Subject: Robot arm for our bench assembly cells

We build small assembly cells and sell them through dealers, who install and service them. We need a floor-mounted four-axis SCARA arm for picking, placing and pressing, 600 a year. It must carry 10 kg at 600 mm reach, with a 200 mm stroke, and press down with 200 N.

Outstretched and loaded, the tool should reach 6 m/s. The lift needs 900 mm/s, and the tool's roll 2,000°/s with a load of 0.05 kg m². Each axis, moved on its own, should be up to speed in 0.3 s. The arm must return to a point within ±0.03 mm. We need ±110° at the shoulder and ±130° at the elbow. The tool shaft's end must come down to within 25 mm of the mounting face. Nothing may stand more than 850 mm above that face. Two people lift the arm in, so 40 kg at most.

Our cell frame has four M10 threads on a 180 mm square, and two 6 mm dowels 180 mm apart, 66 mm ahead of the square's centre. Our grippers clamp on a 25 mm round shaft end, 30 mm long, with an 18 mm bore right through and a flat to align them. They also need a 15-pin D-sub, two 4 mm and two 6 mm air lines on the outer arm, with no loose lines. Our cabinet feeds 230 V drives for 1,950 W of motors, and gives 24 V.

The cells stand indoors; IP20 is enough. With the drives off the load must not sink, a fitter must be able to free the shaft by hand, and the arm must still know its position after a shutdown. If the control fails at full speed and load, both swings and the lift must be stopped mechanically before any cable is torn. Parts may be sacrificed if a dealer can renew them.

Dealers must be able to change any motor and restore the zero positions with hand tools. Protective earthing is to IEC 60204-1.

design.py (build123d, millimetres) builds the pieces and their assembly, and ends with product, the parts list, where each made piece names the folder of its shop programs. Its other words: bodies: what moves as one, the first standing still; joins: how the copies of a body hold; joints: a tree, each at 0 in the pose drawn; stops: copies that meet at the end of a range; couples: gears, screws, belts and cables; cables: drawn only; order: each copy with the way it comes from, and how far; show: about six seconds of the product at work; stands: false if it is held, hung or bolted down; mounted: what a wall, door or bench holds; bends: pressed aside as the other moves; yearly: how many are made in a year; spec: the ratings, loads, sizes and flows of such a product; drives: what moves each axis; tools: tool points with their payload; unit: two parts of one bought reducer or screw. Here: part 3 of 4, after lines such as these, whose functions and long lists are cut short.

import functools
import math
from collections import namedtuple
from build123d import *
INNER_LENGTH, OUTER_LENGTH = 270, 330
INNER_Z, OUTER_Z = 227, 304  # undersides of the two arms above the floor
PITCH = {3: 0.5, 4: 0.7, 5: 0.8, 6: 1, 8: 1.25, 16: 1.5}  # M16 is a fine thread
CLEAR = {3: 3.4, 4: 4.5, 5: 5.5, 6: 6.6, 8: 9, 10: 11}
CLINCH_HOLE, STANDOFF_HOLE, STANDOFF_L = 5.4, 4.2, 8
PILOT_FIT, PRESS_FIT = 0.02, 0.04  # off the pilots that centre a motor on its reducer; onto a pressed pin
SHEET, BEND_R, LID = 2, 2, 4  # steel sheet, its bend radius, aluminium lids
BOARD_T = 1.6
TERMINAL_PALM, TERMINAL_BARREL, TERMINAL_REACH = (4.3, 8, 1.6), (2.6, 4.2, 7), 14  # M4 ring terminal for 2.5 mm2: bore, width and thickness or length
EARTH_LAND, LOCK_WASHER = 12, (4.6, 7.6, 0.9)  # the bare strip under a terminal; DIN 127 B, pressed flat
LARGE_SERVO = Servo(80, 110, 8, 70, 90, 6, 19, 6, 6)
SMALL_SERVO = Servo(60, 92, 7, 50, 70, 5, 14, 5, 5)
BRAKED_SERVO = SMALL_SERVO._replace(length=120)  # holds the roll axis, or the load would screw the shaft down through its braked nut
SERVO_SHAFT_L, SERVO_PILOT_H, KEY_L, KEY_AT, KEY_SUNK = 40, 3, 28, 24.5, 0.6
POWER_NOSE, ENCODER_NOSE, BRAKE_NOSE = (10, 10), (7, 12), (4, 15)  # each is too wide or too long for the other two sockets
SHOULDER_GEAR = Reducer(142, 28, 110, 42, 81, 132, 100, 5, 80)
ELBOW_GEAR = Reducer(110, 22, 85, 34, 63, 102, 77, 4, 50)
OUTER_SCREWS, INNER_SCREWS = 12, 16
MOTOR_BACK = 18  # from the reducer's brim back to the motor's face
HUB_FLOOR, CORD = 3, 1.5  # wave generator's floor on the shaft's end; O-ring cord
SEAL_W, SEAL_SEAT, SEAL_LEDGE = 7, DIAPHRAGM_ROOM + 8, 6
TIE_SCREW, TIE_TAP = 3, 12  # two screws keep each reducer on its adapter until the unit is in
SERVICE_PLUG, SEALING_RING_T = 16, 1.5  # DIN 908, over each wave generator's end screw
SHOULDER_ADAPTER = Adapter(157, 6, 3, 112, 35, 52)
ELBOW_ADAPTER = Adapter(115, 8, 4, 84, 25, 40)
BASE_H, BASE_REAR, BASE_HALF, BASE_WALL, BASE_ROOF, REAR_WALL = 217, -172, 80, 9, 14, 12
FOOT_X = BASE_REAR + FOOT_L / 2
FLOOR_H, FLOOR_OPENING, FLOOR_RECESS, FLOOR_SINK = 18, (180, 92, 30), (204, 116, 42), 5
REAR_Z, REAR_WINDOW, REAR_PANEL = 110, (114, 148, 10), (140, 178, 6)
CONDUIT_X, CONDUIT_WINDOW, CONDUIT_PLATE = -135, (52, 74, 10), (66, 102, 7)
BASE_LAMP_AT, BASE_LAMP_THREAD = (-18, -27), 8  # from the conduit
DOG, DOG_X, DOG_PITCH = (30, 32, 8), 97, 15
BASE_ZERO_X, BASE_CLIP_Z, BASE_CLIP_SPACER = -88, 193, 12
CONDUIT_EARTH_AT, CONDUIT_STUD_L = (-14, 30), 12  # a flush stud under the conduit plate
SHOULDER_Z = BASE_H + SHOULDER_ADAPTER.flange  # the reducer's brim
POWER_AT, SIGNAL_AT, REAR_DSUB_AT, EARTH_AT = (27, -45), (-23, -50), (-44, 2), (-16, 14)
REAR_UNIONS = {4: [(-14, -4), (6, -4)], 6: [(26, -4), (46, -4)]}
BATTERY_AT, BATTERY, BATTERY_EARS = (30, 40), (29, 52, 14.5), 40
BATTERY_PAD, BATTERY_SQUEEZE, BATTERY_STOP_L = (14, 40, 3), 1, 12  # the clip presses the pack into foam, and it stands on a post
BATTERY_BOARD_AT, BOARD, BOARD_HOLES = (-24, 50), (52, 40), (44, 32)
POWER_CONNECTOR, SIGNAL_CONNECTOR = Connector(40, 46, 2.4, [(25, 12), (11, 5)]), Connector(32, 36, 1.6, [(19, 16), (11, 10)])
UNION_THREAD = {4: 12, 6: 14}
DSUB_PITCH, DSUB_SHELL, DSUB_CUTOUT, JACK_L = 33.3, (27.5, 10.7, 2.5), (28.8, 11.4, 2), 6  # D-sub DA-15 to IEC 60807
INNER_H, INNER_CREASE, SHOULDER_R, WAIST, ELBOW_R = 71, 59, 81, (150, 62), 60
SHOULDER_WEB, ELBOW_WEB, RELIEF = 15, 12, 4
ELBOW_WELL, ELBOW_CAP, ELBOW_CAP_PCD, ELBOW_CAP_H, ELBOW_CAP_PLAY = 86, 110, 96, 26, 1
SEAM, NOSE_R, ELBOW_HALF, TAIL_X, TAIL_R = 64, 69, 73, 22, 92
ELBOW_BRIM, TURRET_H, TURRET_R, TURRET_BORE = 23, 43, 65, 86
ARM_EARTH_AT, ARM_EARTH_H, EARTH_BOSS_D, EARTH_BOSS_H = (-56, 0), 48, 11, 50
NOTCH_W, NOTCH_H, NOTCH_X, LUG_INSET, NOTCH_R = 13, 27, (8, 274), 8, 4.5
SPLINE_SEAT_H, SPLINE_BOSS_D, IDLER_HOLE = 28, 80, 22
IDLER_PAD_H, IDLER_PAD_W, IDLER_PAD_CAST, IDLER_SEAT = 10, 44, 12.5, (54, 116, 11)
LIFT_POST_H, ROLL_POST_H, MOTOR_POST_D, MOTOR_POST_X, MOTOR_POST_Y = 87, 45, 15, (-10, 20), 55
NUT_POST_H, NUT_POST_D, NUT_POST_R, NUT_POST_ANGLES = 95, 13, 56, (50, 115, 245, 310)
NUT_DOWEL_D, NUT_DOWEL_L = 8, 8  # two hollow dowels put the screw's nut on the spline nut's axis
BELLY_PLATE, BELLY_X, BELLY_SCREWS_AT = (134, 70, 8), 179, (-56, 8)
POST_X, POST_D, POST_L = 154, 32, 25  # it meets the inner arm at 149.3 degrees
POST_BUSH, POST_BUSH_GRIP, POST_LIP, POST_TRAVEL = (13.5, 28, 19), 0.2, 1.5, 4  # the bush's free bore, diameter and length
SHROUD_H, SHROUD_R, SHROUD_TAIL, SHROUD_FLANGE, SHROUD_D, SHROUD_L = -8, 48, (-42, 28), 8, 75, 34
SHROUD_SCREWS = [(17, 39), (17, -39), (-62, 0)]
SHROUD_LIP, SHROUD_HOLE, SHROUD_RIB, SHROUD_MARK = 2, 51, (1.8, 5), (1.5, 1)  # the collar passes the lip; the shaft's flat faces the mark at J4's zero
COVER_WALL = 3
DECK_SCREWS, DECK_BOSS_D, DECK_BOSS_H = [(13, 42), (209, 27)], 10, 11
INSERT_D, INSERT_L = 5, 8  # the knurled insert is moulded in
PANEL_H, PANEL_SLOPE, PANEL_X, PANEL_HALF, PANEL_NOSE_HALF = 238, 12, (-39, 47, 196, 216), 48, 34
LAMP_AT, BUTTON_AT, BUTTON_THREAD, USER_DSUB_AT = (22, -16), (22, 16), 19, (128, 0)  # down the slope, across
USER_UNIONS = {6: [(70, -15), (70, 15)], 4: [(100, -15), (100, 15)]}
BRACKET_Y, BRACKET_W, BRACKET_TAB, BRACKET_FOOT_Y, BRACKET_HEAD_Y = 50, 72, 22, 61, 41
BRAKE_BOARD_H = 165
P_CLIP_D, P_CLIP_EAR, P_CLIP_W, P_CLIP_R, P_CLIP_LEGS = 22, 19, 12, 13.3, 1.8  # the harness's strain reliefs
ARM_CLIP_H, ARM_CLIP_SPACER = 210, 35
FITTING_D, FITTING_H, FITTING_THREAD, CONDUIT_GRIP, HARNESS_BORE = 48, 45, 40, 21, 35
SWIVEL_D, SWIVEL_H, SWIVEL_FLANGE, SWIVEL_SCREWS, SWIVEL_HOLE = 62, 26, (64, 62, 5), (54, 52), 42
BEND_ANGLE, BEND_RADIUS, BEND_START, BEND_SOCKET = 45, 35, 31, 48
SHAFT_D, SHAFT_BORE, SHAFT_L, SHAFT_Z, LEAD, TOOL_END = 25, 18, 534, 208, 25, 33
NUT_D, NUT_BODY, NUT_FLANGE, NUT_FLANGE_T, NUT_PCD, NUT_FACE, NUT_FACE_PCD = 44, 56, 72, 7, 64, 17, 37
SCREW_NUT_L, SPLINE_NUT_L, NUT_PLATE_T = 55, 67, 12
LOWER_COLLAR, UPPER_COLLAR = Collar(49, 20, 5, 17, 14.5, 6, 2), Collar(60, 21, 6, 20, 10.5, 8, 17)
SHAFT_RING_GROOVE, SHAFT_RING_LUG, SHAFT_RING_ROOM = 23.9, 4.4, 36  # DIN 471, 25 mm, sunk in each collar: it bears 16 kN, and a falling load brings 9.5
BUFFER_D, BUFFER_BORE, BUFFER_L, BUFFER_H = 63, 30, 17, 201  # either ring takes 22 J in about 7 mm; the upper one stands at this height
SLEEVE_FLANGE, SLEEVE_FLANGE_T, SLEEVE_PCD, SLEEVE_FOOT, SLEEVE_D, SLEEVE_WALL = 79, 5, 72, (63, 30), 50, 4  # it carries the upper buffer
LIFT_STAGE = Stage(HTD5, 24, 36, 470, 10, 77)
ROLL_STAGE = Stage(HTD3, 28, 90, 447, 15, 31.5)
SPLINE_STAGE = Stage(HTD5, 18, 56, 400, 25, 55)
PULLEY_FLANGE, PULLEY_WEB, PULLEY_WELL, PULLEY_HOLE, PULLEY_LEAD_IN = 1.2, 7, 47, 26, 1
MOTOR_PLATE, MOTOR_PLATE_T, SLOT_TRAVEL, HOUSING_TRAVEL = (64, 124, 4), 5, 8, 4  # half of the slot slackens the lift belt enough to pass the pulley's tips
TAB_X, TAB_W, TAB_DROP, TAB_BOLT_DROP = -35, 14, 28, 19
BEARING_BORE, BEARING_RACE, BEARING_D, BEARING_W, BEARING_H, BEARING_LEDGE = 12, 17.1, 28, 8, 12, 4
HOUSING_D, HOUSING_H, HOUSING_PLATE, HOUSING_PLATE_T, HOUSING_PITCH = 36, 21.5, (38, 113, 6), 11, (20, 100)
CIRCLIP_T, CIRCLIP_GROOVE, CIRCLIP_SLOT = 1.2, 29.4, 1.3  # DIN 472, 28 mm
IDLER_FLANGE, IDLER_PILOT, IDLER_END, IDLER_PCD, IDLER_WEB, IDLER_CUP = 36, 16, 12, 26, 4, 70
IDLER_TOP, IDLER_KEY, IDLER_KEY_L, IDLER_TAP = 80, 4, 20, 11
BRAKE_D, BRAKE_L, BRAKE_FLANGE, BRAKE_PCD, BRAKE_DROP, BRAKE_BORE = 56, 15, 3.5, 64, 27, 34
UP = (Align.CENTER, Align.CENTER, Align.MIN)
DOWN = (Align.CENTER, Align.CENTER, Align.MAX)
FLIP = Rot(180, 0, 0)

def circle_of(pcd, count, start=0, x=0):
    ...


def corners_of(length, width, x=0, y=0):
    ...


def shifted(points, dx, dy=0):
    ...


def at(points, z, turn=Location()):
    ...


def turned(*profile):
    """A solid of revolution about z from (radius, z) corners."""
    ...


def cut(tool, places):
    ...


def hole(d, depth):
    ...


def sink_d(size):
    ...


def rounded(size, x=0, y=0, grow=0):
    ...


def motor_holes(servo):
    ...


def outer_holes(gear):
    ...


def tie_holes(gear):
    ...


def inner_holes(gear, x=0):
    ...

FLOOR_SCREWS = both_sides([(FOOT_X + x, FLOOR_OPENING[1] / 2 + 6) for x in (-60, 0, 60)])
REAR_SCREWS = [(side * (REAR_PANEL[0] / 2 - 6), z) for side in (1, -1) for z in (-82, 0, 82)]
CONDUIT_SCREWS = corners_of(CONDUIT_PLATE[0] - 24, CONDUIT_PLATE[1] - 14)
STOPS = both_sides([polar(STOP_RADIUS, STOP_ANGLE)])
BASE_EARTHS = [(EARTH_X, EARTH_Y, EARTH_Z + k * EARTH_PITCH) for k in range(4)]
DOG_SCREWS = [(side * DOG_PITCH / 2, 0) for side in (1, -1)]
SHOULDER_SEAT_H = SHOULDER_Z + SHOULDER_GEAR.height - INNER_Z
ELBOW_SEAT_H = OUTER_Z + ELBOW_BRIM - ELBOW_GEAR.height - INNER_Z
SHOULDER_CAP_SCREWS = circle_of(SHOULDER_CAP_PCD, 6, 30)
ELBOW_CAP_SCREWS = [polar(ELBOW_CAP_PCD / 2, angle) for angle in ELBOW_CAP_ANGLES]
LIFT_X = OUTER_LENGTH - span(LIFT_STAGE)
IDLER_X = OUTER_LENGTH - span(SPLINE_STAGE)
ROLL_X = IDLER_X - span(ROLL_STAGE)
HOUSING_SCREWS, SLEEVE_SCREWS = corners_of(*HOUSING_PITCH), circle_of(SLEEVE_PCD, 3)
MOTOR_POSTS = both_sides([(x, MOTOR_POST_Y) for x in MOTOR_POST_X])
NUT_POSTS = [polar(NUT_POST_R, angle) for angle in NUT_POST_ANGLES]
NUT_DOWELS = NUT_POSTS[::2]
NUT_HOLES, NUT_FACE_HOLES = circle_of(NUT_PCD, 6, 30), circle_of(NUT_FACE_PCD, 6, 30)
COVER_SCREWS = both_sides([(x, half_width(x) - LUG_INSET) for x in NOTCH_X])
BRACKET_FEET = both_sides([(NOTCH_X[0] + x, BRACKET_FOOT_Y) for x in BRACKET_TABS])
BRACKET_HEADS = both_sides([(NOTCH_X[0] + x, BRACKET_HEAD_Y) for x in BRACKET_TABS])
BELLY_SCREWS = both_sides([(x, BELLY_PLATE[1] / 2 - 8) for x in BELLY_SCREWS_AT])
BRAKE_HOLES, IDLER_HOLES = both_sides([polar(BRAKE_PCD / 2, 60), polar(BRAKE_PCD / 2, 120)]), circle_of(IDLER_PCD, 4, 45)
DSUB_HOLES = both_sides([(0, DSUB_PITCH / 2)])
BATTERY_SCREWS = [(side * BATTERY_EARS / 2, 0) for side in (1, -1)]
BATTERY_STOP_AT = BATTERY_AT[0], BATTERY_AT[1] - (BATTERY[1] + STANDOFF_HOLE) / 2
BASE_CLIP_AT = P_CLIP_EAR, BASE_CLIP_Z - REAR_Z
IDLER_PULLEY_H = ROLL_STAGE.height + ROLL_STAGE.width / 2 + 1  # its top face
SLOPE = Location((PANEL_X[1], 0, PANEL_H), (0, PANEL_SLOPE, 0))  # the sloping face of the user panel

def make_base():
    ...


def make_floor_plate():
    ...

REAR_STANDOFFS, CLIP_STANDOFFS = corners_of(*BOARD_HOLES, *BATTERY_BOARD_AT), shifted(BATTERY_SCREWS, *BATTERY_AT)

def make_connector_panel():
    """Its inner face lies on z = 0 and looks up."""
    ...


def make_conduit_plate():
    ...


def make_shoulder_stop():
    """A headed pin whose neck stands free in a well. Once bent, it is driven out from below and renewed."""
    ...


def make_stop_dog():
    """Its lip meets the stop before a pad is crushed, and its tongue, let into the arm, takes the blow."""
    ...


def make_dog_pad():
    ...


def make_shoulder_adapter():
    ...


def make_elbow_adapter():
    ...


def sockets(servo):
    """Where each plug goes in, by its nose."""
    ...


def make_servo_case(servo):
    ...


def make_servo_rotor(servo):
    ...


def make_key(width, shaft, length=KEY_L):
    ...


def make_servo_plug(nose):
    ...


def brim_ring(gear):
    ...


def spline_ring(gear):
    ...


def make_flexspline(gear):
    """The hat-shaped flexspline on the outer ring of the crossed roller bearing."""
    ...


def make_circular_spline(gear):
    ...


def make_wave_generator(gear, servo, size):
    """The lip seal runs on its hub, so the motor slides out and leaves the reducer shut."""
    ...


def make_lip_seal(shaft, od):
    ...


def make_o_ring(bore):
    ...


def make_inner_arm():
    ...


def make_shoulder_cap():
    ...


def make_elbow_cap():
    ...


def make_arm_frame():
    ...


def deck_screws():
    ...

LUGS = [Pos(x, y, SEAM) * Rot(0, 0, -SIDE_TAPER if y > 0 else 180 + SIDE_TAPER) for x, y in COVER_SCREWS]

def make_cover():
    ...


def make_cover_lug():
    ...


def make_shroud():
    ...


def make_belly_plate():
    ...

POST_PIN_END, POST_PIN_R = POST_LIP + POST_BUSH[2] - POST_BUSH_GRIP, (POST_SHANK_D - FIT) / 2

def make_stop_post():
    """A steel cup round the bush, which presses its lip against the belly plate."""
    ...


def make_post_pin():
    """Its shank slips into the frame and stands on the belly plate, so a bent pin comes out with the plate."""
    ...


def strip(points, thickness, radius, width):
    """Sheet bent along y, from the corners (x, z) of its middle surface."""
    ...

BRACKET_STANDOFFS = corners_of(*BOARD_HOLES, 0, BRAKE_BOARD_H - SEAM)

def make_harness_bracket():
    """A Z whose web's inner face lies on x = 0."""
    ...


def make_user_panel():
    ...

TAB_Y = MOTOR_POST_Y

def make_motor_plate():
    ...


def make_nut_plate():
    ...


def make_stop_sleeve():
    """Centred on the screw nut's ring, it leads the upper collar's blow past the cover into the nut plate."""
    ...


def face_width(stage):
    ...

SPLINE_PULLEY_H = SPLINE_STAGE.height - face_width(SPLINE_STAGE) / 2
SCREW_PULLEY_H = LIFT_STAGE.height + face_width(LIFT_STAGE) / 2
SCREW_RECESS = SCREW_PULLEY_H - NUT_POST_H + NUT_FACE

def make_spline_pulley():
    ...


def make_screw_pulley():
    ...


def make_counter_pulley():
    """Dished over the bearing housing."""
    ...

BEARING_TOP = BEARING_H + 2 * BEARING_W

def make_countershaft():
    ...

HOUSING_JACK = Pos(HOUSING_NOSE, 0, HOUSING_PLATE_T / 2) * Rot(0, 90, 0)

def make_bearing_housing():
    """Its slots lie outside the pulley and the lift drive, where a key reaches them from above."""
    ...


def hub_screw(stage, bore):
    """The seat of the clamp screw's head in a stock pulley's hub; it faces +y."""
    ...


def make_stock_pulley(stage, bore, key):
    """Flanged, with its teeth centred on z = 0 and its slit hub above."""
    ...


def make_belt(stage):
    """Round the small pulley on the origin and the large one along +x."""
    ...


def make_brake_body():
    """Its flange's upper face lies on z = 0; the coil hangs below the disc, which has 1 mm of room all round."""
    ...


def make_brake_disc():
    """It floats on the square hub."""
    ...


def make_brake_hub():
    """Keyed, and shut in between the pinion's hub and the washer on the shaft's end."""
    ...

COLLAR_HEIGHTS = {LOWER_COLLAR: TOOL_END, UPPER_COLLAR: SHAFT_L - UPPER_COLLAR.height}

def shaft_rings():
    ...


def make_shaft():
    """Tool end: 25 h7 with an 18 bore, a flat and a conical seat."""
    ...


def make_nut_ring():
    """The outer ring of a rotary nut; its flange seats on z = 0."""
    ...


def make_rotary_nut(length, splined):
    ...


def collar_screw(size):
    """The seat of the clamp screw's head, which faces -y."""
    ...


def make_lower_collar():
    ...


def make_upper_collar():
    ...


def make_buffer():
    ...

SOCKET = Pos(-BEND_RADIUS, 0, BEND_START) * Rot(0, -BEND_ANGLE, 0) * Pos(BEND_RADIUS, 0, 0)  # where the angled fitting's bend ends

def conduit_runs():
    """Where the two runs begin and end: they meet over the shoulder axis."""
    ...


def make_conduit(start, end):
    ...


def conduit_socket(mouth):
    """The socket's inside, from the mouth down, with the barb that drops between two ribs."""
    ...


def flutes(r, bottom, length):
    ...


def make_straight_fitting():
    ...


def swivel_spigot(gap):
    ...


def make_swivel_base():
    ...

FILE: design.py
def make_angled_fitting():
    r, bore, neck = SWIVEL_D / 2, HARNESS_BORE / 2, 25
    with BuildPart() as fitting:
        add(turned((bore, BEND_START), (r, BEND_START), (r, SWIVEL_H + 0.3), (bore + 5, SWIVEL_H + 0.3), *swivel_spigot(0)[1:]))
        with Locations((r - 9, 0, BEND_START + 8)):  # the release catch
            Box(9, 36, 16)
        with BuildSketch(Plane.XY.offset(BEND_START)):
            Circle(neck)
            Circle(bore, mode=Mode.SUBTRACT)
        revolve(axis=Axis((-BEND_RADIUS, 0, BEND_START), (0, -1, 0)), revolution_arc=BEND_ANGLE)
        with Locations(SOCKET):
            add(turned((bore, 0), (neck, 0), (neck, 7), (r - 1, 7), (r - 1, 12), (neck + 1, 12), (neck + 1, 17), (r - 1, 17), (r - 2, BEND_SOCKET - 5), (r - 5, BEND_SOCKET), *conduit_socket(BEND_SOCKET)))
            add(flutes(r - 1.5, 24, BEND_SOCKET), mode=Mode.SUBTRACT)
            with Locations(*at(circle_of(2 * neck + 3, 2, 90), 12)):  # webs across the groove
                Box(3, 4, 5, align=UP)
    return fitting.part


# ======== Panel parts: each seats on z = 0 with its back below
def make_connector(size):
    r = size.thread / 2
    with BuildPart() as body:
        add(turned((0, -18), (r - 1, -18), (r - 1, -12), (r, -12), (r, 0), (r + 4, 0), (r + 4, 4), (r, 4), (r, 22), (r - 3, 22), (r - 3, 10), (0, 10)))
        with Locations(*at([point for pcd, count in size.circles for point in circle_of(pcd, count)], 10)):
            Cylinder(size.pin / 2, 8, align=UP)
        with Locations((0, r - 3, 10)):  # the key
            Box(2.5, 3, 12, align=UP)
    return body.part


@functools.cache
def make_dsub():
    with BuildPart() as socket:
        extrude(rounded((12.5, 39.2, 1)), amount=1)
        with BuildSketch():
            Trapezoid(24.7, 7.9, 80, rotation=90)
        extrude(amount=7)
        extrude(rounded((DSUB_SHELL[1], DSUB_SHELL[0], DSUB_SHELL[2])), amount=-14)
        cut(hole(3.2, 1), at(DSUB_HOLES, 1))
        cut(hole(1, 4), at([(1.4 - 2.8 * (k % 2), 1.37 * (k - 7)) for k in range(15)], 7))
    return socket.part


def hexagon(across, bottom, height):
    with BuildPart() as prism:
        with BuildSketch(Plane.XY.offset(bottom)):
            RegularPolygon(across / 2, 6, major_radius=False, rotation=30)
        extrude(amount=height)
    return prism.part


@functools.cache
def make_air_union(tube):
    r = UNION_THREAD[tube] / 2
    with BuildPart() as union:
        add(turned((tube / 2 - 0.75, -5), (tube / 2, -5), (tube / 2, -14), (r - 1, -14), (r - 1, -11), (r, -11), (r, 15), (r - 2.5, 15), (r - 2.5, 17), (r - 0.5, 17), (r - 0.5, 19),
                   (tube / 2, 19), (tube / 2, 5), (tube / 2 - 0.75, 5)))
        add(hexagon(2 * r + 2.5, 0, 6))
        cut(hole(tube - 1.5, 7), [Pos(0, 0, 7)])
        cut(hole(tube, 2), [Pos(0, 0, 7)])
    return union.part


def make_release_button():
    r = BUTTON_THREAD / 2
    return turned((0, -26), (r - 2, -26), (r - 2, -14), (r, -14), (r, 0), (r + 2.5, 0), (r + 2.5, 16), (r + 1, 18), (r - 1, 18), (r - 1, 14), (r - 2, 14), (r - 2, 17), (0, 17))


def make_lamp(thread, d, height, bezel=0):
    with BuildPart() as lamp:
        Cylinder(d / 2, height, align=UP)
        fillet(lamp.edges().sort_by(Axis.Z)[-1], 3.5)
        Cylinder(thread / 2, 18, align=DOWN)
        if bezel:
            Cylinder(d / 2 + bezel, bezel, align=UP)
    return lamp.part


def make_battery():
    with BuildPart() as pack:
        with BuildSketch(Plane.XZ):
            with Locations((0, BATTERY[2] / 2)):
                SlotOverall(BATTERY[0], BATTERY[2])
        extrude(amount=BATTERY[1] / 2, both=True)
    return pack.part


BATTERY_LIFT, STANDOFF_H = BATTERY_PAD[2] - BATTERY_SQUEEZE, STANDOFF_L - SHEET


def make_battery_pad():
    with BuildPart() as pad:
        Box(*BATTERY_PAD, align=UP)
    return pad.part


def make_battery_clip():
    """Its ears stand on two pressed standoffs, so no nut comes loose when the pack is changed."""
    x, top, t = BATTERY[0] / 2 + 0.5, BATTERY_LIFT + BATTERY[2] + 0.5 - STANDOFF_H, 0.5
    with BuildPart() as clip:
        add(strip([(-x - 9, t), (-x, t), (-x, top), (x, top), (x, t), (x + 9, t)], 2 * t, 0.8, 14))
        cut(hole(CLEAR[3], 1), at(BATTERY_SCREWS, 1))
    return clip.part


@functools.cache
def make_p_clip():
    """Its legs lie on z = 0 about the screw; the harness runs along y."""
    with BuildPart() as clip:
        with BuildSketch(Plane.XZ):
            with Locations((-P_CLIP_EAR, 0)):
                Rectangle(P_CLIP_EAR + P_CLIP_W / 2, P_CLIP_LEGS, align=(Align.MIN, Align.MIN))
            with Locations((-P_CLIP_EAR, P_CLIP_R)):
                Circle(P_CLIP_R)
                Circle(P_CLIP_D / 2, mode=Mode.SUBTRACT)
        extrude(amount=P_CLIP_W / 2, both=True)
        cut(hole(CLEAR[5], P_CLIP_LEGS), [Pos(0, 0, P_CLIP_LEGS)])
    return clip.part


def bare_board():
    with BuildPart() as board:
        Box(*BOARD, BOARD_T, align=UP)
        cut(hole(3.2, BOARD_T), at(corners_of(*BOARD_HOLES), BOARD_T))
    return board.part


def make_battery_board():
    return bare_board()


def make_brake_board():
    return bare_board()


# ======== Standard parts
def screw(d, length, head, key, socket_depth):
    """A shank below z = 0, and a head from its (radius, z) corners."""
    top, tip = max(z for _, z in head), min(0.12 * d, 0.6)
    with BuildPart() as part:
        add(turned((0, -length), (d / 2 - tip, -length), (d / 2, tip - length), *head, (0, top)))
        add(hexagon(key, top - socket_depth, socket_depth), mode=Mode.SUBTRACT)
    return part.part


@functools.cache
def make_cap_screw(d, length):
    r, key = {3: (2.75, 2.5), 4: (3.5, 3), 5: (4.25, 4), 6: (5, 5), 8: (6.5, 6)}[d]
    return screw(d, length, [(d / 2, 0), (r, 0), (r, 0.9 * d), (0.9 * r, d)], key, 0.55 * d)


@functools.cache
def make_button_screw(d, length):
    return screw(d, length, [(d / 2, 0), (0.95 * d, 0), (0.95 * d, 0.08 * d), (0.78 * d, 0.33 * d), (0.42 * d, 0.55 * d)], 0.62 * d, 0.33 * d)


@functools.cache
def make_pan_screw(d, length):
    return screw(d, length, [(d / 2, 0), (0.93 * d, 0), (0.93 * d, 0.36 * d), (0.53 * d, 0.8 * d)], 0.6 * d, 0.4 * d)


@functools.cache
def make_sunk_screw(d, length):
    return screw(d, length, [(d / 2, (d - sink_d(d)) / 2), (sink_d(d) / 2, 0)], 0.62 * d, 0.44 * d)


@functools.cache
def make_screw_plug():
    return screw(SERVICE_PLUG, 12, [(SERVICE_PLUG / 2, 0), (10.5, 0), (10.5, 2.5), (10, 3)], 8, 7.5)


@functools.cache
def make_hex_bolt(d, length):
    with BuildPart() as bolt:
        add(turned((0, -length), (d / 2 - 0.6, -length), (d / 2, 0.6 - length), (d / 2, 0), (0, 0)))
        add(hexagon(1.6 * d, 0, 0.7 * d))
    return bolt.part


@functools.cache
def make_nut(d, across, height):
    with BuildPart() as nut:
        add(hexagon(across, 0, height))
        cut(hole(d, height), [Pos(0, 0, height)])
    return nut.part


@functools.cache
def make_sleeve(bore, od, top, bottom=0):
    """Washers, spacers, standoffs, inserts and bearing rings."""
    return turned((bore / 2, bottom), (od / 2, bottom), (od / 2, top), (bore / 2, top))


@functools.cache
def make_press_nut():
    return turned((2, -0.9), (CLINCH_HOLE / 2, -0.9), (CLINCH_HOLE / 2, 0), (3.95, 0), (3.95, 2), (2, 2))


def make_circlip():
    r = CIRCLIP_GROOVE / 2
    with BuildPart() as ring:
        with BuildSketch():
            Circle(r)
            with Locations((0, -0.6)):
                Circle(r - 2.3, mode=Mode.SUBTRACT)
            with Locations(*[(side * 4.7, 3.6 - r) for side in (1, -1)]):  # lugs for the pliers
                Circle(2.4)
                Circle(1, mode=Mode.SUBTRACT)
            Rectangle(5.4, 2 * r, align=(Align.CENTER, Align.MAX), mode=Mode.SUBTRACT)
        extrude(amount=CIRCLIP_T)
    return ring.part


@functools.cache
def make_shaft_circlip():
    r, across = SHAFT_RING_GROOVE / 2, 4.1
    with BuildPart() as ring:
        with BuildSketch():
            with Locations((0, 0.6)):
                Circle(r + 2.4)
            with Locations((0, -0.6 * r)):  # lugs for the pliers
                Rectangle(2 * across + 4, r, align=(Align.CENTER, Align.MAX))
            Circle(r + SHAFT_RING_LUG, mode=Mode.INTERSECT)
            Circle(r, mode=Mode.SUBTRACT)
            Rectangle(2 * across - 4, 2 * r, align=(Align.CENTER, Align.MAX), mode=Mode.SUBTRACT)
            with Locations(*[(side * across, -r - 1.8) for side in (1, -1)]):
                Circle(1, mode=Mode.SUBTRACT)
        extrude(amount=CIRCLIP_T)
    return ring.part


@functools.cache
def make_ring_terminal():
    """Its palm lies on z = 0, and the wire leaves along +x."""
    (bore, width, t), (wire, tube, crimp) = TERMINAL_PALM, TERMINAL_BARREL
    with BuildPart() as terminal:
        with BuildSketch():
            Circle(width / 2)
            Rectangle(TERMINAL_REACH - crimp + 1, tube - 1, align=(Align.MIN, Align.CENTER))
            Circle(bore / 2, mode=Mode.SUBTRACT)
        extrude(amount=t)
        with Locations(Pos(TERMINAL_REACH, 0, tube / 2 + 0.1) * Rot(0, 90, 0)):
            Cylinder(tube / 2, crimp, align=DOWN)
            Cylinder(wire / 2, crimp - 1.5, align=DOWN, mode=Mode.SUBTRACT)
    return terminal.part


@functools.cache
def make_lock_washer():
    with BuildPart() as washer:
        add(make_sleeve(*LOCK_WASHER))
        Box(LOCK_WASHER[1], 0.3, LOCK_WASHER[2], align=(Align.MIN, Align.CENTER, Align.MIN), mode=Mode.SUBTRACT)
    return washer.part


def make_flush_stud(d, length):
    return turned((0, 0), (d / 2, 0), (d / 2, length - 0.5), (d / 2 - 0.5, length), (0, length))


def make_jack_screw():
    with BuildPart() as post:
        add(hexagon(4.8, 0, 5))
        Cylinder(1.5, JACK_L, align=DOWN)
        cut(hole(2.3, 4), [Pos(0, 0, 5)])
    return post.part


# ======== Where things stand
INNER = Pos(0, 0, INNER_Z)
OUTER = Pos(INNER_LENGTH, 0, OUTER_Z)
NOSE = OUTER * Pos(OUTER_LENGTH, 0)
TIP = Pos(INNER_LENGTH + OUTER_LENGTH, 0, SHAFT_Z)
REAR = Location(Plane((BASE_REAR, 0, REAR_Z), x_dir=(0, 1, 0), z_dir=(1, 0, 0)))
REAR_FACE = Pos(0, 0, -SHEET) * Rot(0, 180, 0)  # turns a part to the outer face of a panel
UNDER = Pos(0, 0, -SHEET) * FLIP
CONDUIT_FOOT = Pos(CONDUIT_X, 0, BASE_H)
SWIVEL = OUTER * Pos(0, 0, PANEL_H)
DECK = OUTER * SLOPE
SHOULDER = Pos(0, 0, SHOULDER_Z) * Rot(0, 0, 180)
ELBOW = OUTER * Pos(0, 0, ELBOW_BRIM) * FLIP
SHOULDER_MOTOR, ELBOW_MOTOR = [unit * Pos(0, 0, -MOTOR_BACK) for unit in (SHOULDER, ELBOW)]
LIFT_PLATE, ROLL_PLATE = OUTER * Pos(LIFT_X, 0, LIFT_POST_H), OUTER * Pos(ROLL_X, 0, ROLL_POST_H)
LIFT_MOTOR, ROLL_MOTOR = [plate * Pos(0, 0, MOTOR_PLATE_T) * Rot(0, 0, -90) * FLIP for plate in (LIFT_PLATE, ROLL_PLATE)]
LIFT_PULLEY, ROLL_PULLEY = [OUTER * Pos(x, 0, stage.height) * Rot(0, 0, -90) * FLIP for x, stage in ((LIFT_X, LIFT_STAGE), (ROLL_X, ROLL_STAGE))]
BRAKE = LIFT_PLATE * Pos(0, 0, -BRAKE_DROP)
IDLER = OUTER * Pos(IDLER_X, 0)
HOUSING = IDLER * Pos(0, 0, IDLER_PAD_H)
IDLER_PINION = IDLER * Pos(0, 0, SPLINE_STAGE.height)
SPLINE_NUT, SCREW_NUT = NOSE * Pos(0, 0, SPLINE_SEAT_H), NOSE * Pos(0, 0, NUT_POST_H) * FLIP
BELLY, SHROUD = OUTER * Pos(BELLY_X, 0) * FLIP, NOSE * Pos(0, 0, SHROUD_H) * FLIP
STOP_POST = OUTER * Pos(POST_X, 0, -LID) * FLIP
DOG_SEAT = INNER * Pos(DOG_X, 0) * FLIP
SERVICE_PORTS = [INNER * Pos(0, 0, SHOULDER_SEAT_H + SHOULDER_WEB), INNER * Pos(INNER_LENGTH, 0, ELBOW_SEAT_H - ELBOW_WEB) * FLIP]
SLEEVE = NOSE * Pos(0, 0, NUT_POST_H + NUT_PLATE_T)
LOWER_CLAMP = TIP * Pos(0, 0, COLLAR_HEIGHTS[LOWER_COLLAR]) * Rot(0, 0, -10)
UPPER_CLAMP = TIP * Pos(0, 0, COLLAR_HEIGHTS[UPPER_COLLAR]) * Rot(0, 0, 140)
BRACKETS = [OUTER * Pos(NOTCH_X[0], side * BRACKET_Y, SEAM) * Rot(0, 0, side * 90) for side in (1, -1)]
BRACKET_WEB = BRACKETS[0] * Location(Plane.YZ.offset(SHEET)) * Rot(0, 180, 0)  # its outer face, looking in
ARM_CLIP = OUTER * Pos(P_CLIP_EAR, ARM_CLIP_SPACER - BRACKET_Y, ARM_CLIP_H) * Rot(-90, 0, 0)
BASE_CLIP = REAR * Pos(*BASE_CLIP_AT, REAR_WALL + BASE_CLIP_SPACER)
EARTH_STUD, CONDUIT_STUD = REAR * Pos(*EARTH_AT), CONDUIT_FOOT * Pos(*CONDUIT_EARTH_AT) * FLIP
BATTERY_SEAT = REAR * Pos(*BATTERY_AT)
BATTERY_BOARD = REAR * Pos(*BATTERY_BOARD_AT, STANDOFF_H)
BRAKE_BOARD = BRACKET_WEB * Pos(0, BRAKE_BOARD_H - SEAM, STANDOFF_L)
DSUBS = [REAR * Pos(*REAR_DSUB_AT) * REAR_FACE, DECK * Pos(*USER_DSUB_AT)]
UNIONS = {tube: [REAR * p * REAR_FACE for p in at(REAR_UNIONS[tube], 0)] + [DECK * p for p in at(USER_UNIONS[tube], 0)] for tube in UNION_THREAD}
CONNECTORS = [REAR * p * REAR_FACE for p in at([POWER_AT, SIGNAL_AT], 0)]
TENSIONER = Pos(TAB_X, TAB_Y, MOTOR_PLATE_T - TAB_BOLT_DROP) * Rot(0, -90, 0)
TENSION_BOLT_OUT, HOUSING_BOLT_OUT = 7.95, 7.2  # with the belt taut, and the tip on its post or the head on the frame's lug
SHAFT_END = SERVO_SHAFT_L + HUB_FLOOR
M4_WASHER_T, M5_WASHER_T, M6_WASHER_T, PENNY_WASHER_T, M4_NUT_T = 0.8, 1, 1.6, 1.2, 3.2
SERVOS = {"Shoulder": (SHOULDER_MOTOR, LARGE_SERVO), "Elbow": (ELBOW_MOTOR, SMALL_SERVO), "Lift": (LIFT_MOTOR, SMALL_SERVO), "Roll": (ROLL_MOTOR, BRAKED_SERVO)}
# The seats of the earth terminals: on the rear panel's stud, the conduit plate's stud, the arm frame, and four on the base
EARTHS = [EARTH_STUD * Pos(0, 0, M4_NUT_T), CONDUIT_STUD * Pos(0, 0, LID), OUTER * Pos(*ARM_EARTH_AT, ARM_EARTH_H) * Rot(0, 0, 90),
          *[Location(Plane(point, x_dir=(0, -1, 0), z_dir=(-1, 0, 0))) for point in BASE_EARTHS]]
EARTH_STACK = TERMINAL_PALM[2] + M4_WASHER_T + LOCK_WASHER[2]


def on(frame, points, z=0, turn=Location()):
    return [frame * place for place in at(points, z, turn)]


def motor_screws(motor, servo):
    return on(motor, motor_holes(servo), -servo.flange, FLIP)


def socket_of(name, nose):
    motor, servo = SERVOS[name]
    return motor * sockets(servo)[nose]


def gear_rings(unit, gear):
    return unit * Pos(0, 0, 0.4 * CORD), unit * Pos(0, 0, gear.height - 0.4 * CORD)


if __name__ == "__main__":
    cap, button, sunk, pan = make_cap_screw, make_button_screw, make_sunk_screw, make_pan_screw
    m4_washer, m5_washer = make_sleeve(4.3, 9, M4_WASHER_T), make_sleeve(5.3, 10, M5_WASHER_T)
    small_key, penny_washer, press_nut = make_key(SMALL_SERVO.key, SMALL_SERVO.shaft), make_sleeve(5.3, 20, PENNY_WASHER_T), make_press_nut()
    m3_nut, m4_nut, m5_nut, m5_thin_nut = make_nut(3, 5.5, 2.4), make_nut(4, 7, M4_NUT_T), make_nut(5, 8, 4.7), make_nut(5, 8, 2.5)
    standoff, nut_ring = make_sleeve(3, STANDOFF_HOLE, STANDOFF_L), make_nut_ring()
    lower_run, upper_run = conduit_runs()
    assembly = Compound(children=[
        Location() * make_base(),  # Base-1
        Pos(FOOT_X, 0, FLOOR_SINK - SHEET) * make_floor_plate(),  # Floor plate-1

        *[place * button(4, 8) for place in at(FLOOR_SCREWS, FLOOR_SINK - SHEET, FLIP)],  # Floor screw
        *[place * make_shoulder_stop() for place in at(STOPS, BASE_H)],  # Shoulder stop
        CONDUIT_FOOT * Pos(0, 0, -LID) * make_conduit_plate(),  # Conduit plate-1
        *[place * sunk(4, 12) for place in on(CONDUIT_FOOT, CONDUIT_SCREWS)],  # Conduit plate screw
        CONDUIT_FOOT * make_straight_fitting(),  # Straight fitting-1
        CONDUIT_FOOT * Pos(0, 0, -LID) * FLIP * make_nut(FITTING_THREAD, 46, 5),  # Fitting nut-1
        CONDUIT_FOOT * Pos(*BASE_LAMP_AT) * make_lamp(BASE_LAMP_THREAD, 11, 29, bezel=1.5),  # Power lamp-1
        CONDUIT_FOOT * Pos(*BASE_LAMP_AT, -LID) * FLIP * make_nut(BASE_LAMP_THREAD, 10, 2),  # Power lamp nut-1
        Location() * make_conduit(*lower_run),  # Lower conduit-1
        Location() * make_conduit(*upper_run),  # Upper conduit-1
        BASE_CLIP * make_sleeve(5.3, 10, 0, -BASE_CLIP_SPACER),  # Base clip spacer-1
        REAR * Pos(*BASE_CLIP_AT) * FLIP * sunk(5, 35),  # Base clip screw-1

        REAR * make_connector_panel(),  # Connector panel-1
        *[place * button(4, 8) for place in on(REAR, REAR_SCREWS, 0, REAR_FACE)],  # Panel screw
        CONNECTORS[0] * make_connector(POWER_CONNECTOR),  # Power connector-1
        CONNECTORS[1] * make_connector(SIGNAL_CONNECTOR),  # Signal connector-1
        CONNECTORS[0] * UNDER * make_nut(*POWER_CONNECTOR[:2], 4),  # Power connector nut-1
        CONNECTORS[1] * UNDER * make_nut(*SIGNAL_CONNECTOR[:2], 4),  # Connector nut-1
        *[place * make_dsub() for place in DSUBS],  # User connector
        *[place * make_jack_screw() for dsub in DSUBS for place in on(dsub, DSUB_HOLES, 1)],  # Jack screw
        *[place * m3_nut for dsub in DSUBS for place in on(dsub, DSUB_HOLES, 0, UNDER * Rot(0, 0, 90))],  # Jack nut
        *[place * make_air_union(4) for place in UNIONS[4]],  # Small union
        *[place * UNDER * make_nut(UNION_THREAD[4], 14, 2) for place in UNIONS[4]],  # Small union nut
        *[place * make_air_union(6) for place in UNIONS[6]],  # Large union
        *[place * UNDER * make_nut(UNION_THREAD[6], 17, 2.5) for place in UNIONS[6]],  # Large union nut
        EARTH_STUD * REAR_FACE * cap(4, 16),  # Earth stud-1
        CONDUIT_STUD * make_flush_stud(4, CONDUIT_STUD_L),  # Conduit plate stud-1
        *[place * make_ring_terminal() for place in EARTHS],  # Earth terminal
        *[place * Pos(0, 0, TERMINAL_PALM[2]) * m4_washer for place in EARTHS],  # Earth washer
        *[place * Pos(0, 0, TERMINAL_PALM[2] + M4_WASHER_T) * make_lock_washer() for place in EARTHS],  # Earth lock washer
        *[place * m4_nut for place in [EARTH_STUD] + [stud * Pos(0, 0, EARTH_STACK) for stud in EARTHS[:2]]],  # Earth nut
        *[place * Pos(0, 0, EARTH_STACK) * cap(4, 12) for place in EARTHS[2:]],  # Earth screw
        BATTERY_SEAT * make_battery_pad(),  # Battery pad-1
        REAR * Pos(*BATTERY_STOP_AT, -SHEET) * make_sleeve(3, STANDOFF_HOLE, BATTERY_STOP_L),  # Battery stop-1
        BATTERY_SEAT * Pos(0, 0, BATTERY_LIFT) * make_battery(),  # Battery-1
        BATTERY_SEAT * Pos(0, 0, STANDOFF_H) * make_battery_clip(),  # Battery clip-1
        *[place * pan(3, 6) for place in on(REAR, CLIP_STANDOFFS, STANDOFF_H + 1)],  # Clip screw
        *[place * standoff for place in on(REAR, REAR_STANDOFFS + CLIP_STANDOFFS, -SHEET) + on(BRACKET_WEB, BRACKET_STANDOFFS)],  # Standoff
        BATTERY_BOARD * make_battery_board(),  # Battery board-1
        BRAKE_BOARD * make_brake_board(),  # Brake board-1
        *[place * pan(3, 6) for frame in (BATTERY_BOARD, BRAKE_BOARD) for place in on(frame, corners_of(*BOARD_HOLES), BOARD_T)],  # Board screw

        SHOULDER * make_shoulder_adapter(),  # Shoulder adapter-1
        SHOULDER * Pos(0, 0, -SEAL_SEAT) * make_lip_seal(SHOULDER_ADAPTER.hub, SHOULDER_ADAPTER.seal),  # Shoulder seal-1
        SHOULDER_MOTOR * make_servo_case(LARGE_SERVO),  # Shoulder servo-1
        SHOULDER_MOTOR * make_servo_rotor(LARGE_SERVO),  # Shoulder rotor-1
        *[place * cap(6, 16) for place in motor_screws(SHOULDER_MOTOR, LARGE_SERVO)],  # Shoulder servo screw
        SHOULDER_MOTOR * Pos(0, 0, KEY_AT) * make_key(LARGE_SERVO.key, LARGE_SERVO.shaft),  # Shoulder key-1
        SHOULDER * make_flexspline(SHOULDER_GEAR),  # Shoulder flexspline-1
        SHOULDER * make_circular_spline(SHOULDER_GEAR),  # Shoulder circular spline-1
        SHOULDER * make_wave_generator(SHOULDER_GEAR, LARGE_SERVO, SHOULDER_ADAPTER),  # Shoulder wave generator-1
        gear_rings(SHOULDER, SHOULDER_GEAR)[0] * make_o_ring(brim_ring(SHOULDER_GEAR)),  # Shoulder brim O-ring-1
        gear_rings(SHOULDER, SHOULDER_GEAR)[1] * make_o_ring(spline_ring(SHOULDER_GEAR)),  # Shoulder spline O-ring-1
        SHOULDER_MOTOR * Pos(0, 0, SHAFT_END) * make_sleeve(6.4, 12, M6_WASHER_T),  # Shoulder end washer-1
        SHOULDER_MOTOR * Pos(0, 0, SHAFT_END + M6_WASHER_T) * cap(6, 12),  # Shoulder end screw-1
        *[place * cap(5, 45) for place in on(SHOULDER, outer_holes(SHOULDER_GEAR), SHOULDER_GEAR.ring_h)],  # Shoulder ring screw
        *[place * sunk(TIE_SCREW, 16) for place in on(SHOULDER, tie_holes(SHOULDER_GEAR), -SHOULDER_ADAPTER.flange, FLIP)],  # Shoulder tie screw
        *[socket_of(name, POWER_NOSE) * make_servo_plug(POWER_NOSE) for name in SERVOS],  # Motor plug
        *[socket_of(name, ENCODER_NOSE) * make_servo_plug(ENCODER_NOSE) for name in SERVOS],  # Encoder plug
        socket_of("Roll", BRAKE_NOSE) * make_servo_plug(BRAKE_NOSE),  # Brake plug-1

        INNER * make_inner_arm(),  # Inner arm-1
        *[place * cap(5, 25) for place in on(INNER, inner_holes(SHOULDER_GEAR), SHOULDER_SEAT_H + SHOULDER_WEB)],  # Shoulder spline screw
        INNER * Pos(0, 0, INNER_H - LID) * make_shoulder_cap(),  # Shoulder cap-1
        *[place * sunk(4, 10) for place in on(INNER, SHOULDER_CAP_SCREWS, INNER_H)],  # Shoulder cap screw
        DOG_SEAT * make_stop_dog(),  # Stop dog-1
        *[place * sunk(6, 30) for place in on(DOG_SEAT, DOG_SCREWS, DOG[2])],  # Dog screw
        *[DOG_SEAT * Rot(0, 0, angle) * make_dog_pad() for angle in (0, 180)],  # Dog pad
        *[place * make_sleeve(SERVICE_PLUG + 0.2, 20, SEALING_RING_T) for place in SERVICE_PORTS],  # Sealing ring
        *[place * Pos(0, 0, SEALING_RING_T) * make_screw_plug() for place in SERVICE_PORTS],  # Service plug
        *[place * cap(4, 20) for place in on(INNER, inner_holes(ELBOW_GEAR, INNER_LENGTH), ELBOW_SEAT_H - ELBOW_WEB, FLIP)],  # Elbow spline screw
        INNER * Pos(INNER_LENGTH, 0) * make_elbow_cap(),  # Elbow cap-1
        *[place * cap(4, 8) for place in on(INNER, shifted(ELBOW_CAP_SCREWS, INNER_LENGTH), ELBOW_CAP_H - COVER_WALL, FLIP)],  # Elbow cap screw

        ELBOW * make_elbow_adapter(),  # Elbow adapter-1
        ELBOW * Pos(0, 0, -SEAL_SEAT) * make_lip_seal(ELBOW_ADAPTER.hub, ELBOW_ADAPTER.seal),  # Elbow seal-1
        ELBOW_MOTOR * make_servo_case(SMALL_SERVO),  # Elbow servo-1
        ELBOW_MOTOR * make_servo_rotor(SMALL_SERVO),  # Elbow rotor-1
        *[place * cap(5, 16) for place in motor_screws(ELBOW_MOTOR, SMALL_SERVO)],  # Elbow servo screw
        *[motor * Pos(0, 0, KEY_AT) * small_key for motor in (ELBOW_MOTOR, LIFT_MOTOR, ROLL_MOTOR)],  # Motor key
        ELBOW * make_flexspline(ELBOW_GEAR),  # Elbow flexspline-1
        ELBOW * make_circular_spline(ELBOW_GEAR),  # Elbow circular spline-1
        ELBOW * make_wave_generator(ELBOW_GEAR, SMALL_SERVO, ELBOW_ADAPTER),  # Elbow wave generator-1
        gear_rings(ELBOW, ELBOW_GEAR)[0] * make_o_ring(brim_ring(ELBOW_GEAR)),  # Elbow brim O-ring-1
        gear_rings(ELBOW, ELBOW_GEAR)[1] * make_o_ring(spline_ring(ELBOW_GEAR)),  # Elbow spline O-ring-1
        ELBOW_MOTOR * Pos(0, 0, SHAFT_END) * m5_washer,  # Elbow end washer-1
        ELBOW_MOTOR * Pos(0, 0, SHAFT_END + M5_WASHER_T) * cap(5, 12),  # Elbow end screw-1
        *[place * cap(4, 40) for place in on(ELBOW, outer_holes(ELBOW_GEAR), ELBOW_GEAR.ring_h)],  # Elbow ring screw
        *[place * sunk(TIE_SCREW, 16) for place in on(ELBOW, tie_holes(ELBOW_GEAR), -ELBOW_ADAPTER.flange, FLIP)],  # Elbow tie screw

        OUTER * make_arm_frame(),  # Arm frame-1
        BELLY * make_belly_plate(),  # Belly plate-1
        *[place * sunk(4, 10) for place in on(BELLY, BELLY_SCREWS, LID)],  # Belly screw
        STOP_POST * make_stop_post(),  # Stop post-1
        STOP_POST * make_post_pin(),  # Post pin-1
        STOP_POST * Pos(0, 0, POST_LIP) * make_sleeve(*POST_BUSH),  # Post bush-1
        STOP_POST * Pos(0, 0, POST_PIN_END) * penny_washer,  # Post washer-1
        STOP_POST * Pos(0, 0, POST_PIN_END + PENNY_WASHER_T) * button(5, 10),  # Stop post screw-1
        SHROUD * make_shroud(),  # Shroud-1
        *[place * cap(4, 8) for place in on(SHROUD, SHROUD_SCREWS, COVER_WALL)],  # Shroud screw
        SHROUD * Pos(0, 0, SHROUD_L - SHROUD_LIP) * FLIP * make_buffer(),  # Buffer-1

        *[place * make_motor_plate() for place in (LIFT_PLATE, ROLL_PLATE)],  # Motor plate
        *[place * m5_washer for plate in (LIFT_PLATE, ROLL_PLATE) for place in on(plate, MOTOR_POSTS, MOTOR_PLATE_T)],  # Plate washer
        *[place * cap(5, 16) for plate in (LIFT_PLATE, ROLL_PLATE) for place in on(plate, MOTOR_POSTS, MOTOR_PLATE_T + M5_WASHER_T)],  # Plate screw
        *[plate * TENSIONER * Pos(0, 0, TENSION_BOLT_OUT) * make_hex_bolt(5, 25) for plate in (LIFT_PLATE, ROLL_PLATE)],  # Tension bolt
        *[plate * TENSIONER * m5_thin_nut for plate in (LIFT_PLATE, ROLL_PLATE)],  # Tension nut
        *[place * cap(5, 12) for motor in (LIFT_MOTOR, ROLL_MOTOR) for place in motor_screws(motor, SMALL_SERVO)],  # Servo screw
        LIFT_MOTOR * make_servo_case(SMALL_SERVO),  # Lift servo-1
        LIFT_MOTOR * make_servo_rotor(SMALL_SERVO),  # Lift rotor-1
        LIFT_PULLEY * make_stock_pulley(LIFT_STAGE, SMALL_SERVO.shaft, SMALL_SERVO.key),  # Lift pinion-1
        OUTER * Pos(LIFT_X, 0, LIFT_STAGE.height) * make_belt(LIFT_STAGE),  # Lift belt-1
        BRAKE * make_brake_body(),  # Brake-1
        BRAKE * make_brake_disc(),  # Brake disc-1
        BRAKE * Rot(0, 0, -90) * make_brake_hub(),  # Brake hub-1
        LIFT_MOTOR * Pos(0, 0, SERVO_SHAFT_L) * penny_washer,  # Brake washer-1
        LIFT_MOTOR * Pos(0, 0, SERVO_SHAFT_L + PENNY_WASHER_T) * cap(5, 12),  # Brake end screw-1
        *[place * make_sleeve(4.3, 7, BRAKE_DROP) for place in on(BRAKE, BRAKE_HOLES)],  # Brake spacer
        *[place * cap(4, 35) for place in on(BRAKE, BRAKE_HOLES, -BRAKE_FLANGE, FLIP)],  # Brake screw
        ROLL_MOTOR * make_servo_case(BRAKED_SERVO),  # Roll servo-1
        ROLL_MOTOR * make_servo_rotor(BRAKED_SERVO),  # Roll rotor-1
        ROLL_PULLEY * make_stock_pulley(ROLL_STAGE, SMALL_SERVO.shaft, SMALL_SERVO.key),  # Roll pinion-1
        OUTER * Pos(ROLL_X, 0, ROLL_STAGE.height) * make_belt(ROLL_STAGE),  # Roll belt-1
        LIFT_PULLEY * hub_screw(LIFT_STAGE, SMALL_SERVO.shaft) * cap(4, 16),  # Hub screw-1
        ROLL_PULLEY * hub_screw(ROLL_STAGE, SMALL_SERVO.shaft) * cap(4, 16),  # Hub screw-2
        IDLER_PINION * hub_screw(SPLINE_STAGE, IDLER_END) * cap(4, 16),  # Hub screw-3

        HOUSING * make_bearing_housing(),  # Bearing housing-1
        *[place * m5_washer for place in on(HOUSING, HOUSING_SCREWS, HOUSING_PLATE_T)],  # Housing washer
        *[place * cap(5, 20) for place in on(HOUSING, HOUSING_SCREWS, HOUSING_PLATE_T + M5_WASHER_T)],  # Housing screw
        HOUSING * HOUSING_JACK * Pos(0, 0, HOUSING_BOLT_OUT) * make_hex_bolt(5, 16),  # Housing tension bolt-1
        HOUSING * HOUSING_JACK * m5_thin_nut,  # Housing tension nut-1
        *[IDLER * Pos(0, 0, h) * make_sleeve(BEARING_RACE + 0.1, BEARING_D, BEARING_W) for h in (BEARING_H, BEARING_H + BEARING_W)],  # Bearing outer ring
        *[IDLER * Pos(0, 0, h) * make_sleeve(BEARING_BORE, BEARING_RACE, BEARING_W) for h in (BEARING_H, BEARING_H + BEARING_W)],  # Bearing inner ring
        IDLER * Pos(0, 0, BEARING_TOP) * make_circlip(),  # Circlip-1
        IDLER * make_countershaft(),  # Countershaft-1
        IDLER * Pos(0, 0, BEARING_H) * FLIP * make_sleeve(5.3, 15, M5_WASHER_T),  # Countershaft washer-1
        IDLER * Pos(0, 0, BEARING_H - M5_WASHER_T) * FLIP * cap(5, 10),  # Countershaft screw-1
        IDLER * Pos(0, 0, IDLER_PULLEY_H - face_width(ROLL_STAGE)) * Rot(0, 0, 90) * make_counter_pulley(),  # Counter pulley-1
        *[place * sunk(4, 8) for place in on(IDLER, IDLER_HOLES, IDLER_PULLEY_H)],  # Counter pulley screw
        IDLER_PINION * make_key(IDLER_KEY, IDLER_END, IDLER_KEY_L),  # Countershaft key-1
        IDLER_PINION * make_stock_pulley(SPLINE_STAGE, IDLER_END, IDLER_KEY),  # Spline pinion-1
        IDLER_PINION * make_belt(SPLINE_STAGE),  # Spline belt-1

        SPLINE_NUT * nut_ring,  # Spline nut ring-1
        SPLINE_NUT * make_rotary_nut(SPLINE_NUT_L, True),  # Spline nut-1
        NOSE * Pos(0, 0, SPLINE_PULLEY_H) * make_spline_pulley(),  # Spline pulley-1
        NOSE * Pos(0, 0, NUT_POST_H) * make_nut_plate(),  # Nut plate-1
        *[place * make_sleeve(CLEAR[5], NUT_DOWEL_D - PILOT_FIT, NUT_DOWEL_L) for place in on(NOSE, NUT_DOWELS, NUT_POST_H - NUT_DOWEL_L / 2)],  # Nut plate dowel
        *[place * cap(5, 25) for place in on(NOSE, NUT_POSTS, NUT_POST_H + NUT_PLATE_T)],  # Nut plate screw
        SLEEVE * make_stop_sleeve(),  # Stop sleeve-1
        *[place * cap(4, 12) for place in on(SLEEVE, SLEEVE_SCREWS, SLEEVE_FLANGE_T)],  # Sleeve screw
        NOSE * Pos(0, 0, BUFFER_H) * make_buffer(),  # Buffer-2
        SCREW_NUT * nut_ring,  # Screw nut ring-1
        SCREW_NUT * make_rotary_nut(SCREW_NUT_L, False),  # Screw nut-1
        NOSE * Pos(0, 0, SCREW_PULLEY_H) * FLIP * make_screw_pulley(),  # Screw pulley-1
        *[place * cap(4, 16) for nut in (SPLINE_NUT, SCREW_NUT) for place in on(nut, NUT_HOLES, NUT_FLANGE_T)],  # Nut ring screw
        *[place * cap(4, 16) for place in on(SPLINE_NUT, NUT_FACE_HOLES, NUT_FACE + PULLEY_WEB)],  # Spline pulley screw
        *[place * cap(4, 16) for place in on(SCREW_NUT, NUT_FACE_HOLES, NUT_FACE + face_width(LIFT_STAGE) - SCREW_RECESS)],  # Screw pulley screw
        TIP * make_shaft(),  # Shaft-1
        LOWER_CLAMP * make_lower_collar(),  # Lower collar-1
        LOWER_CLAMP * collar_screw(LOWER_COLLAR) * cap(5, 20),  # Lower collar screw-1
        UPPER_CLAMP * make_upper_collar(),  # Upper collar-1
        UPPER_CLAMP * collar_screw(UPPER_COLLAR) * cap(6, 25),  # Upper collar screw-1
        *[TIP * place * make_shaft_circlip() for place in shaft_rings()],  # Shaft circlip

        *[place * make_harness_bracket() for place in BRACKETS],  # Harness bracket
        *[place * cap(4, 8) for place in on(OUTER, BRACKET_FEET, SEAM + SHEET)],  # Bracket screw

        *[place * press_nut for place in on(OUTER, BRACKET_HEADS, PANEL_H - SHEET, UNDER)],  # Bracket press nut
        *[place * make_p_clip() for place in (ARM_CLIP, BASE_CLIP)],  # Harness clip
        ARM_CLIP * make_sleeve(5.3, 10, 0, -ARM_CLIP_SPACER),  # Harness spacer-1
        ARM_CLIP * Pos(0, 0, -ARM_CLIP_SPACER) * UNDER * button(5, 45),  # Harness screw-1
        *[place * Pos(0, 0, P_CLIP_LEGS) * m5_nut for place in (ARM_CLIP, BASE_CLIP)],  # Harness nut
        OUTER * make_user_panel(),  # User panel-1
        *[place * UNDER * press_nut for place in on(SWIVEL, corners_of(*SWIVEL_SCREWS)) + [OUTER * p for p in deck_screws()]],  # Panel press nut
        *[place * button(4, 8) for place in on(SWIVEL, BRACKET_HEADS)],  # User panel screw
        DECK * Pos(*LAMP_AT) * make_lamp(BUTTON_THREAD, 24, 21),  # Servo lamp-1
        DECK * Pos(*BUTTON_AT) * make_release_button(),  # Brake button-1
        *[place * make_nut(BUTTON_THREAD, 22, 3) for place in on(DECK, [LAMP_AT, BUTTON_AT], 0, UNDER)],  # Button nut
        OUTER * make_cover(),  # Cover-1
        *[OUTER * place * make_cover_lug() for place in LUGS],  # Cover lug
        *[OUTER * place * FLIP * make_sleeve(4, INSERT_D, 0, -INSERT_L) for place in LUGS],  # Lug insert
        *[place * cap(4, 45) for place in on(OUTER, COVER_SCREWS, NOTCH_H, FLIP)],  # Cover screw
        *[OUTER * place * Pos(0, 0, DECK_BOSS_H) * cap(4, 16) for place in deck_screws()],  # Deck screw
        SWIVEL * make_swivel_base(),  # Swivel flange-1
        SWIVEL * make_angled_fitting(),  # Angled fitting-1
        *[place * cap(4, 10) for place in on(SWIVEL, corners_of(*SWIVEL_SCREWS), SWIVEL_FLANGE[2])],  # Swivel screw
    ])


# ======== Parts list
FASTENERS = {
    "Floor screw": ("ISO7380 M4x8", 6), "Conduit plate screw": ("ISO10642 M4x12", 4),
    "Panel screw": ("ISO7380 M4x8", 6), "Earth washer": ("ISO7089 M4", len(EARTHS)), "Earth screw": ("ISO4762 M4x12", len(EARTHS) - 2),
    "Earth stud": ("ISO4762 M4x16", 1), "Conduit plate stud": (f"STUD M4x{CONDUIT_STUD_L}", 1), "Earth nut": ("ISO4032 M4", 3), "Jack nut": ("ISO4032 M3", 4),
    "Harness screw": ("ISO7380 M5x45", 1), "Base clip screw": ("ISO10642 M5x35", 1), "Harness nut": ("ISO4032 M5", 2),
    "Clip screw": ("ISO7045 M3x6", 2), "Standoff": ("STANDOFF M3x8", 10), "Battery stop": (f"STANDOFF M3x{BATTERY_STOP_L}", 1), "Board screw": ("ISO7045 M3x6", 8),
    "Shoulder servo screw": ("ISO4762 M6x16", 4), "Shoulder end screw": ("ISO4762 M6x12", 1), "Shoulder end washer": ("ISO7089 M6", 1),
    "Shoulder tie screw": ("ISO10642 M3x16", 2), "Elbow tie screw": ("ISO10642 M3x16", 2), "Elbow end washer": ("ISO7089 M5", 1),
    "Shoulder ring screw": ("ISO4762 M5x45", OUTER_SCREWS), "Shoulder spline screw": ("ISO4762 M5x25", INNER_SCREWS),
    "Shoulder cap screw": ("ISO10642 M4x10", 6), "Dog screw": ("ISO10642 M6x30", 2),
    "Elbow servo screw": ("ISO4762 M5x16", 4), "Elbow end screw": ("ISO4762 M5x12", 1), "Elbow cap screw": ("ISO4762 M4x8", 4),
    "Elbow ring screw": ("ISO4762 M4x40", OUTER_SCREWS), "Elbow spline screw": ("ISO4762 M4x20", INNER_SCREWS),
    "Belly screw": ("ISO10642 M4x10", 4), "Stop post screw": ("ISO7380 M5x10", 1), "Shroud screw": ("ISO4762 M4x8", 3),
    "Plate washer": ("ISO7089 M5", 8), "Plate screw": ("ISO4762 M5x16", 8), "Servo screw": ("ISO4762 M5x12", 8),
    "Tension bolt": ("ISO4017 M5x25", 2), "Tension nut": ("ISO4035 M5", 2), "Brake screw": ("ISO4762 M4x35", 4), "Hub screw": ("ISO4762 M4x16", 3),
    "Housing washer": ("ISO7089 M5", 4), "Housing screw": ("ISO4762 M5x20", 4), "Housing tension bolt": ("ISO4017 M5x16", 1), "Housing tension nut": ("ISO4035 M5", 1),
    "Brake end screw": ("ISO4762 M5x12", 1), "Sleeve screw": ("ISO4762 M4x12", 3),
    "Countershaft screw": ("ISO4762 M5x10", 1), "Counter pulley screw": ("ISO10642 M4x8", 4),
    "Nut plate screw": ("ISO4762 M5x25", 4), "Nut ring screw": ("ISO4762 M4x16", 12),
    "Spline pulley screw": ("ISO4762 M4x16", 6), "Screw pulley screw": ("ISO4762 M4x16", 6),
    "Lower collar screw": ("ISO4762 M5x20", 1), "Upper collar screw": ("ISO4762 M6x25", 1),
    "Bracket screw": ("ISO4762 M4x8", 4), "Bracket press nut": ("CLINCH M4", 4), "Panel press nut": ("CLINCH M4", 8), "User panel screw": ("ISO7380 M4x8", 4),
    "Lug insert": ("INSERT M4x8", 4), "Cover screw": ("ISO4762 M4x45", 4), "Deck screw": ("ISO4762 M4x16", 4), "Swivel screw": ("ISO4762 M4x10", 4),
    **{f"{joint} {face} O-ring": (f"ORING {bore(gear)}x{CORD}", 1)
       for joint, gear in (("Shoulder", SHOULDER_GEAR), ("Elbow", ELBOW_GEAR)) for face, bore in (("brim", brim_ring), ("spline", spline_ring))},
}
COUNT = {**{name: count for name, (_, count) in FASTENERS.items()}, "Shoulder stop": 2, "Harness bracket": 2, "Cover lug": 4, "Brake spacer": 4, "Button nut": 2, "Harness clip": 2,
         "Bearing outer ring": 2, "Bearing inner ring": 2, "Dog pad": 2, "Service plug": 2, "Sealing ring": 2, "Buffer": 2, "Shaft circlip": 2, "Nut plate dowel": 2,
         "Earth terminal": len(EARTHS), "Earth lock washer": len(EARTHS)}
ALUMINIUM, CAST, PLASTIC, SHEET_STEEL, SHEET_ALUMINIUM = "aluminium 6061-T6", "aluminium A356", "PC-ABS", "steel DC01", "aluminium 5052-H32"
MADE = {
    "Base": (CAST, "white paint"), "Inner arm": (CAST, "white paint"), "Arm frame": (CAST, "white paint"),
    "Cover": (PLASTIC, "white plastic"), "Cover lug": (PLASTIC, "white plastic"), "Shroud": (PLASTIC, "white plastic"),
    "Floor plate": (SHEET_STEEL, "zinc steel"), "Connector panel": (SHEET_STEEL, "zinc steel"), "Conduit plate": (SHEET_ALUMINIUM, "white paint"),
    "Elbow cap": (PLASTIC, "#77797d plastic"), "User panel": (SHEET_STEEL, "zinc steel"), "Harness bracket": (SHEET_STEEL, "zinc steel"),
    "Shoulder cap": (SHEET_ALUMINIUM, "white paint"), "Belly plate": (SHEET_ALUMINIUM, "grey anodised aluminium"), "Motor plate": ("mild steel S235", "zinc steel"),
    "Shoulder adapter": (ALUMINIUM, "anodised aluminium"), "Elbow adapter": (ALUMINIUM, "anodised aluminium"), "Nut plate": (ALUMINIUM, "anodised aluminium"),
    "Bearing housing": (ALUMINIUM, "aluminium"), "Spline pulley": (ALUMINIUM, "anodised aluminium"), "Screw pulley": (ALUMINIUM, "anodised aluminium"),
    "Counter pulley": (ALUMINIUM, "anodised aluminium"), "Countershaft": ("steel C45", "blackened steel"), "Stop sleeve": (ALUMINIUM, "aluminium"),
    "Shoulder stop": ("alloy steel 42CrMo4", "nickel"), "Stop post": ("free-cutting steel 11SMnPb30", "nickel"), "Stop dog": ("steel C45", "nickel"),
    "Post pin": ("alloy steel 42CrMo4", "blackened steel"),
    "Lower collar": ("stainless steel 303", "stainless steel"), "Upper collar": ("stainless steel 303", "stainless steel"),
    "Battery board": ("FR4", "green plastic"), "Brake board": ("FR4", "green plastic"),
}


def bought(name, material, finish, grams, threads=(), **more):
    return {"bought": name, "material": material, "finish": finish, "grams": grams, **({"threads": list(threads)} if threads else {}), **more}


def thread(d, length, place=Location(), male=False, pitch=None):
    """From the place's origin down its z."""
    return {"male": male, "d": d, "pitch": pitch or PITCH[d], "from": list(place.position), "to": list((place * Pos(0, 0, -length)).position)}
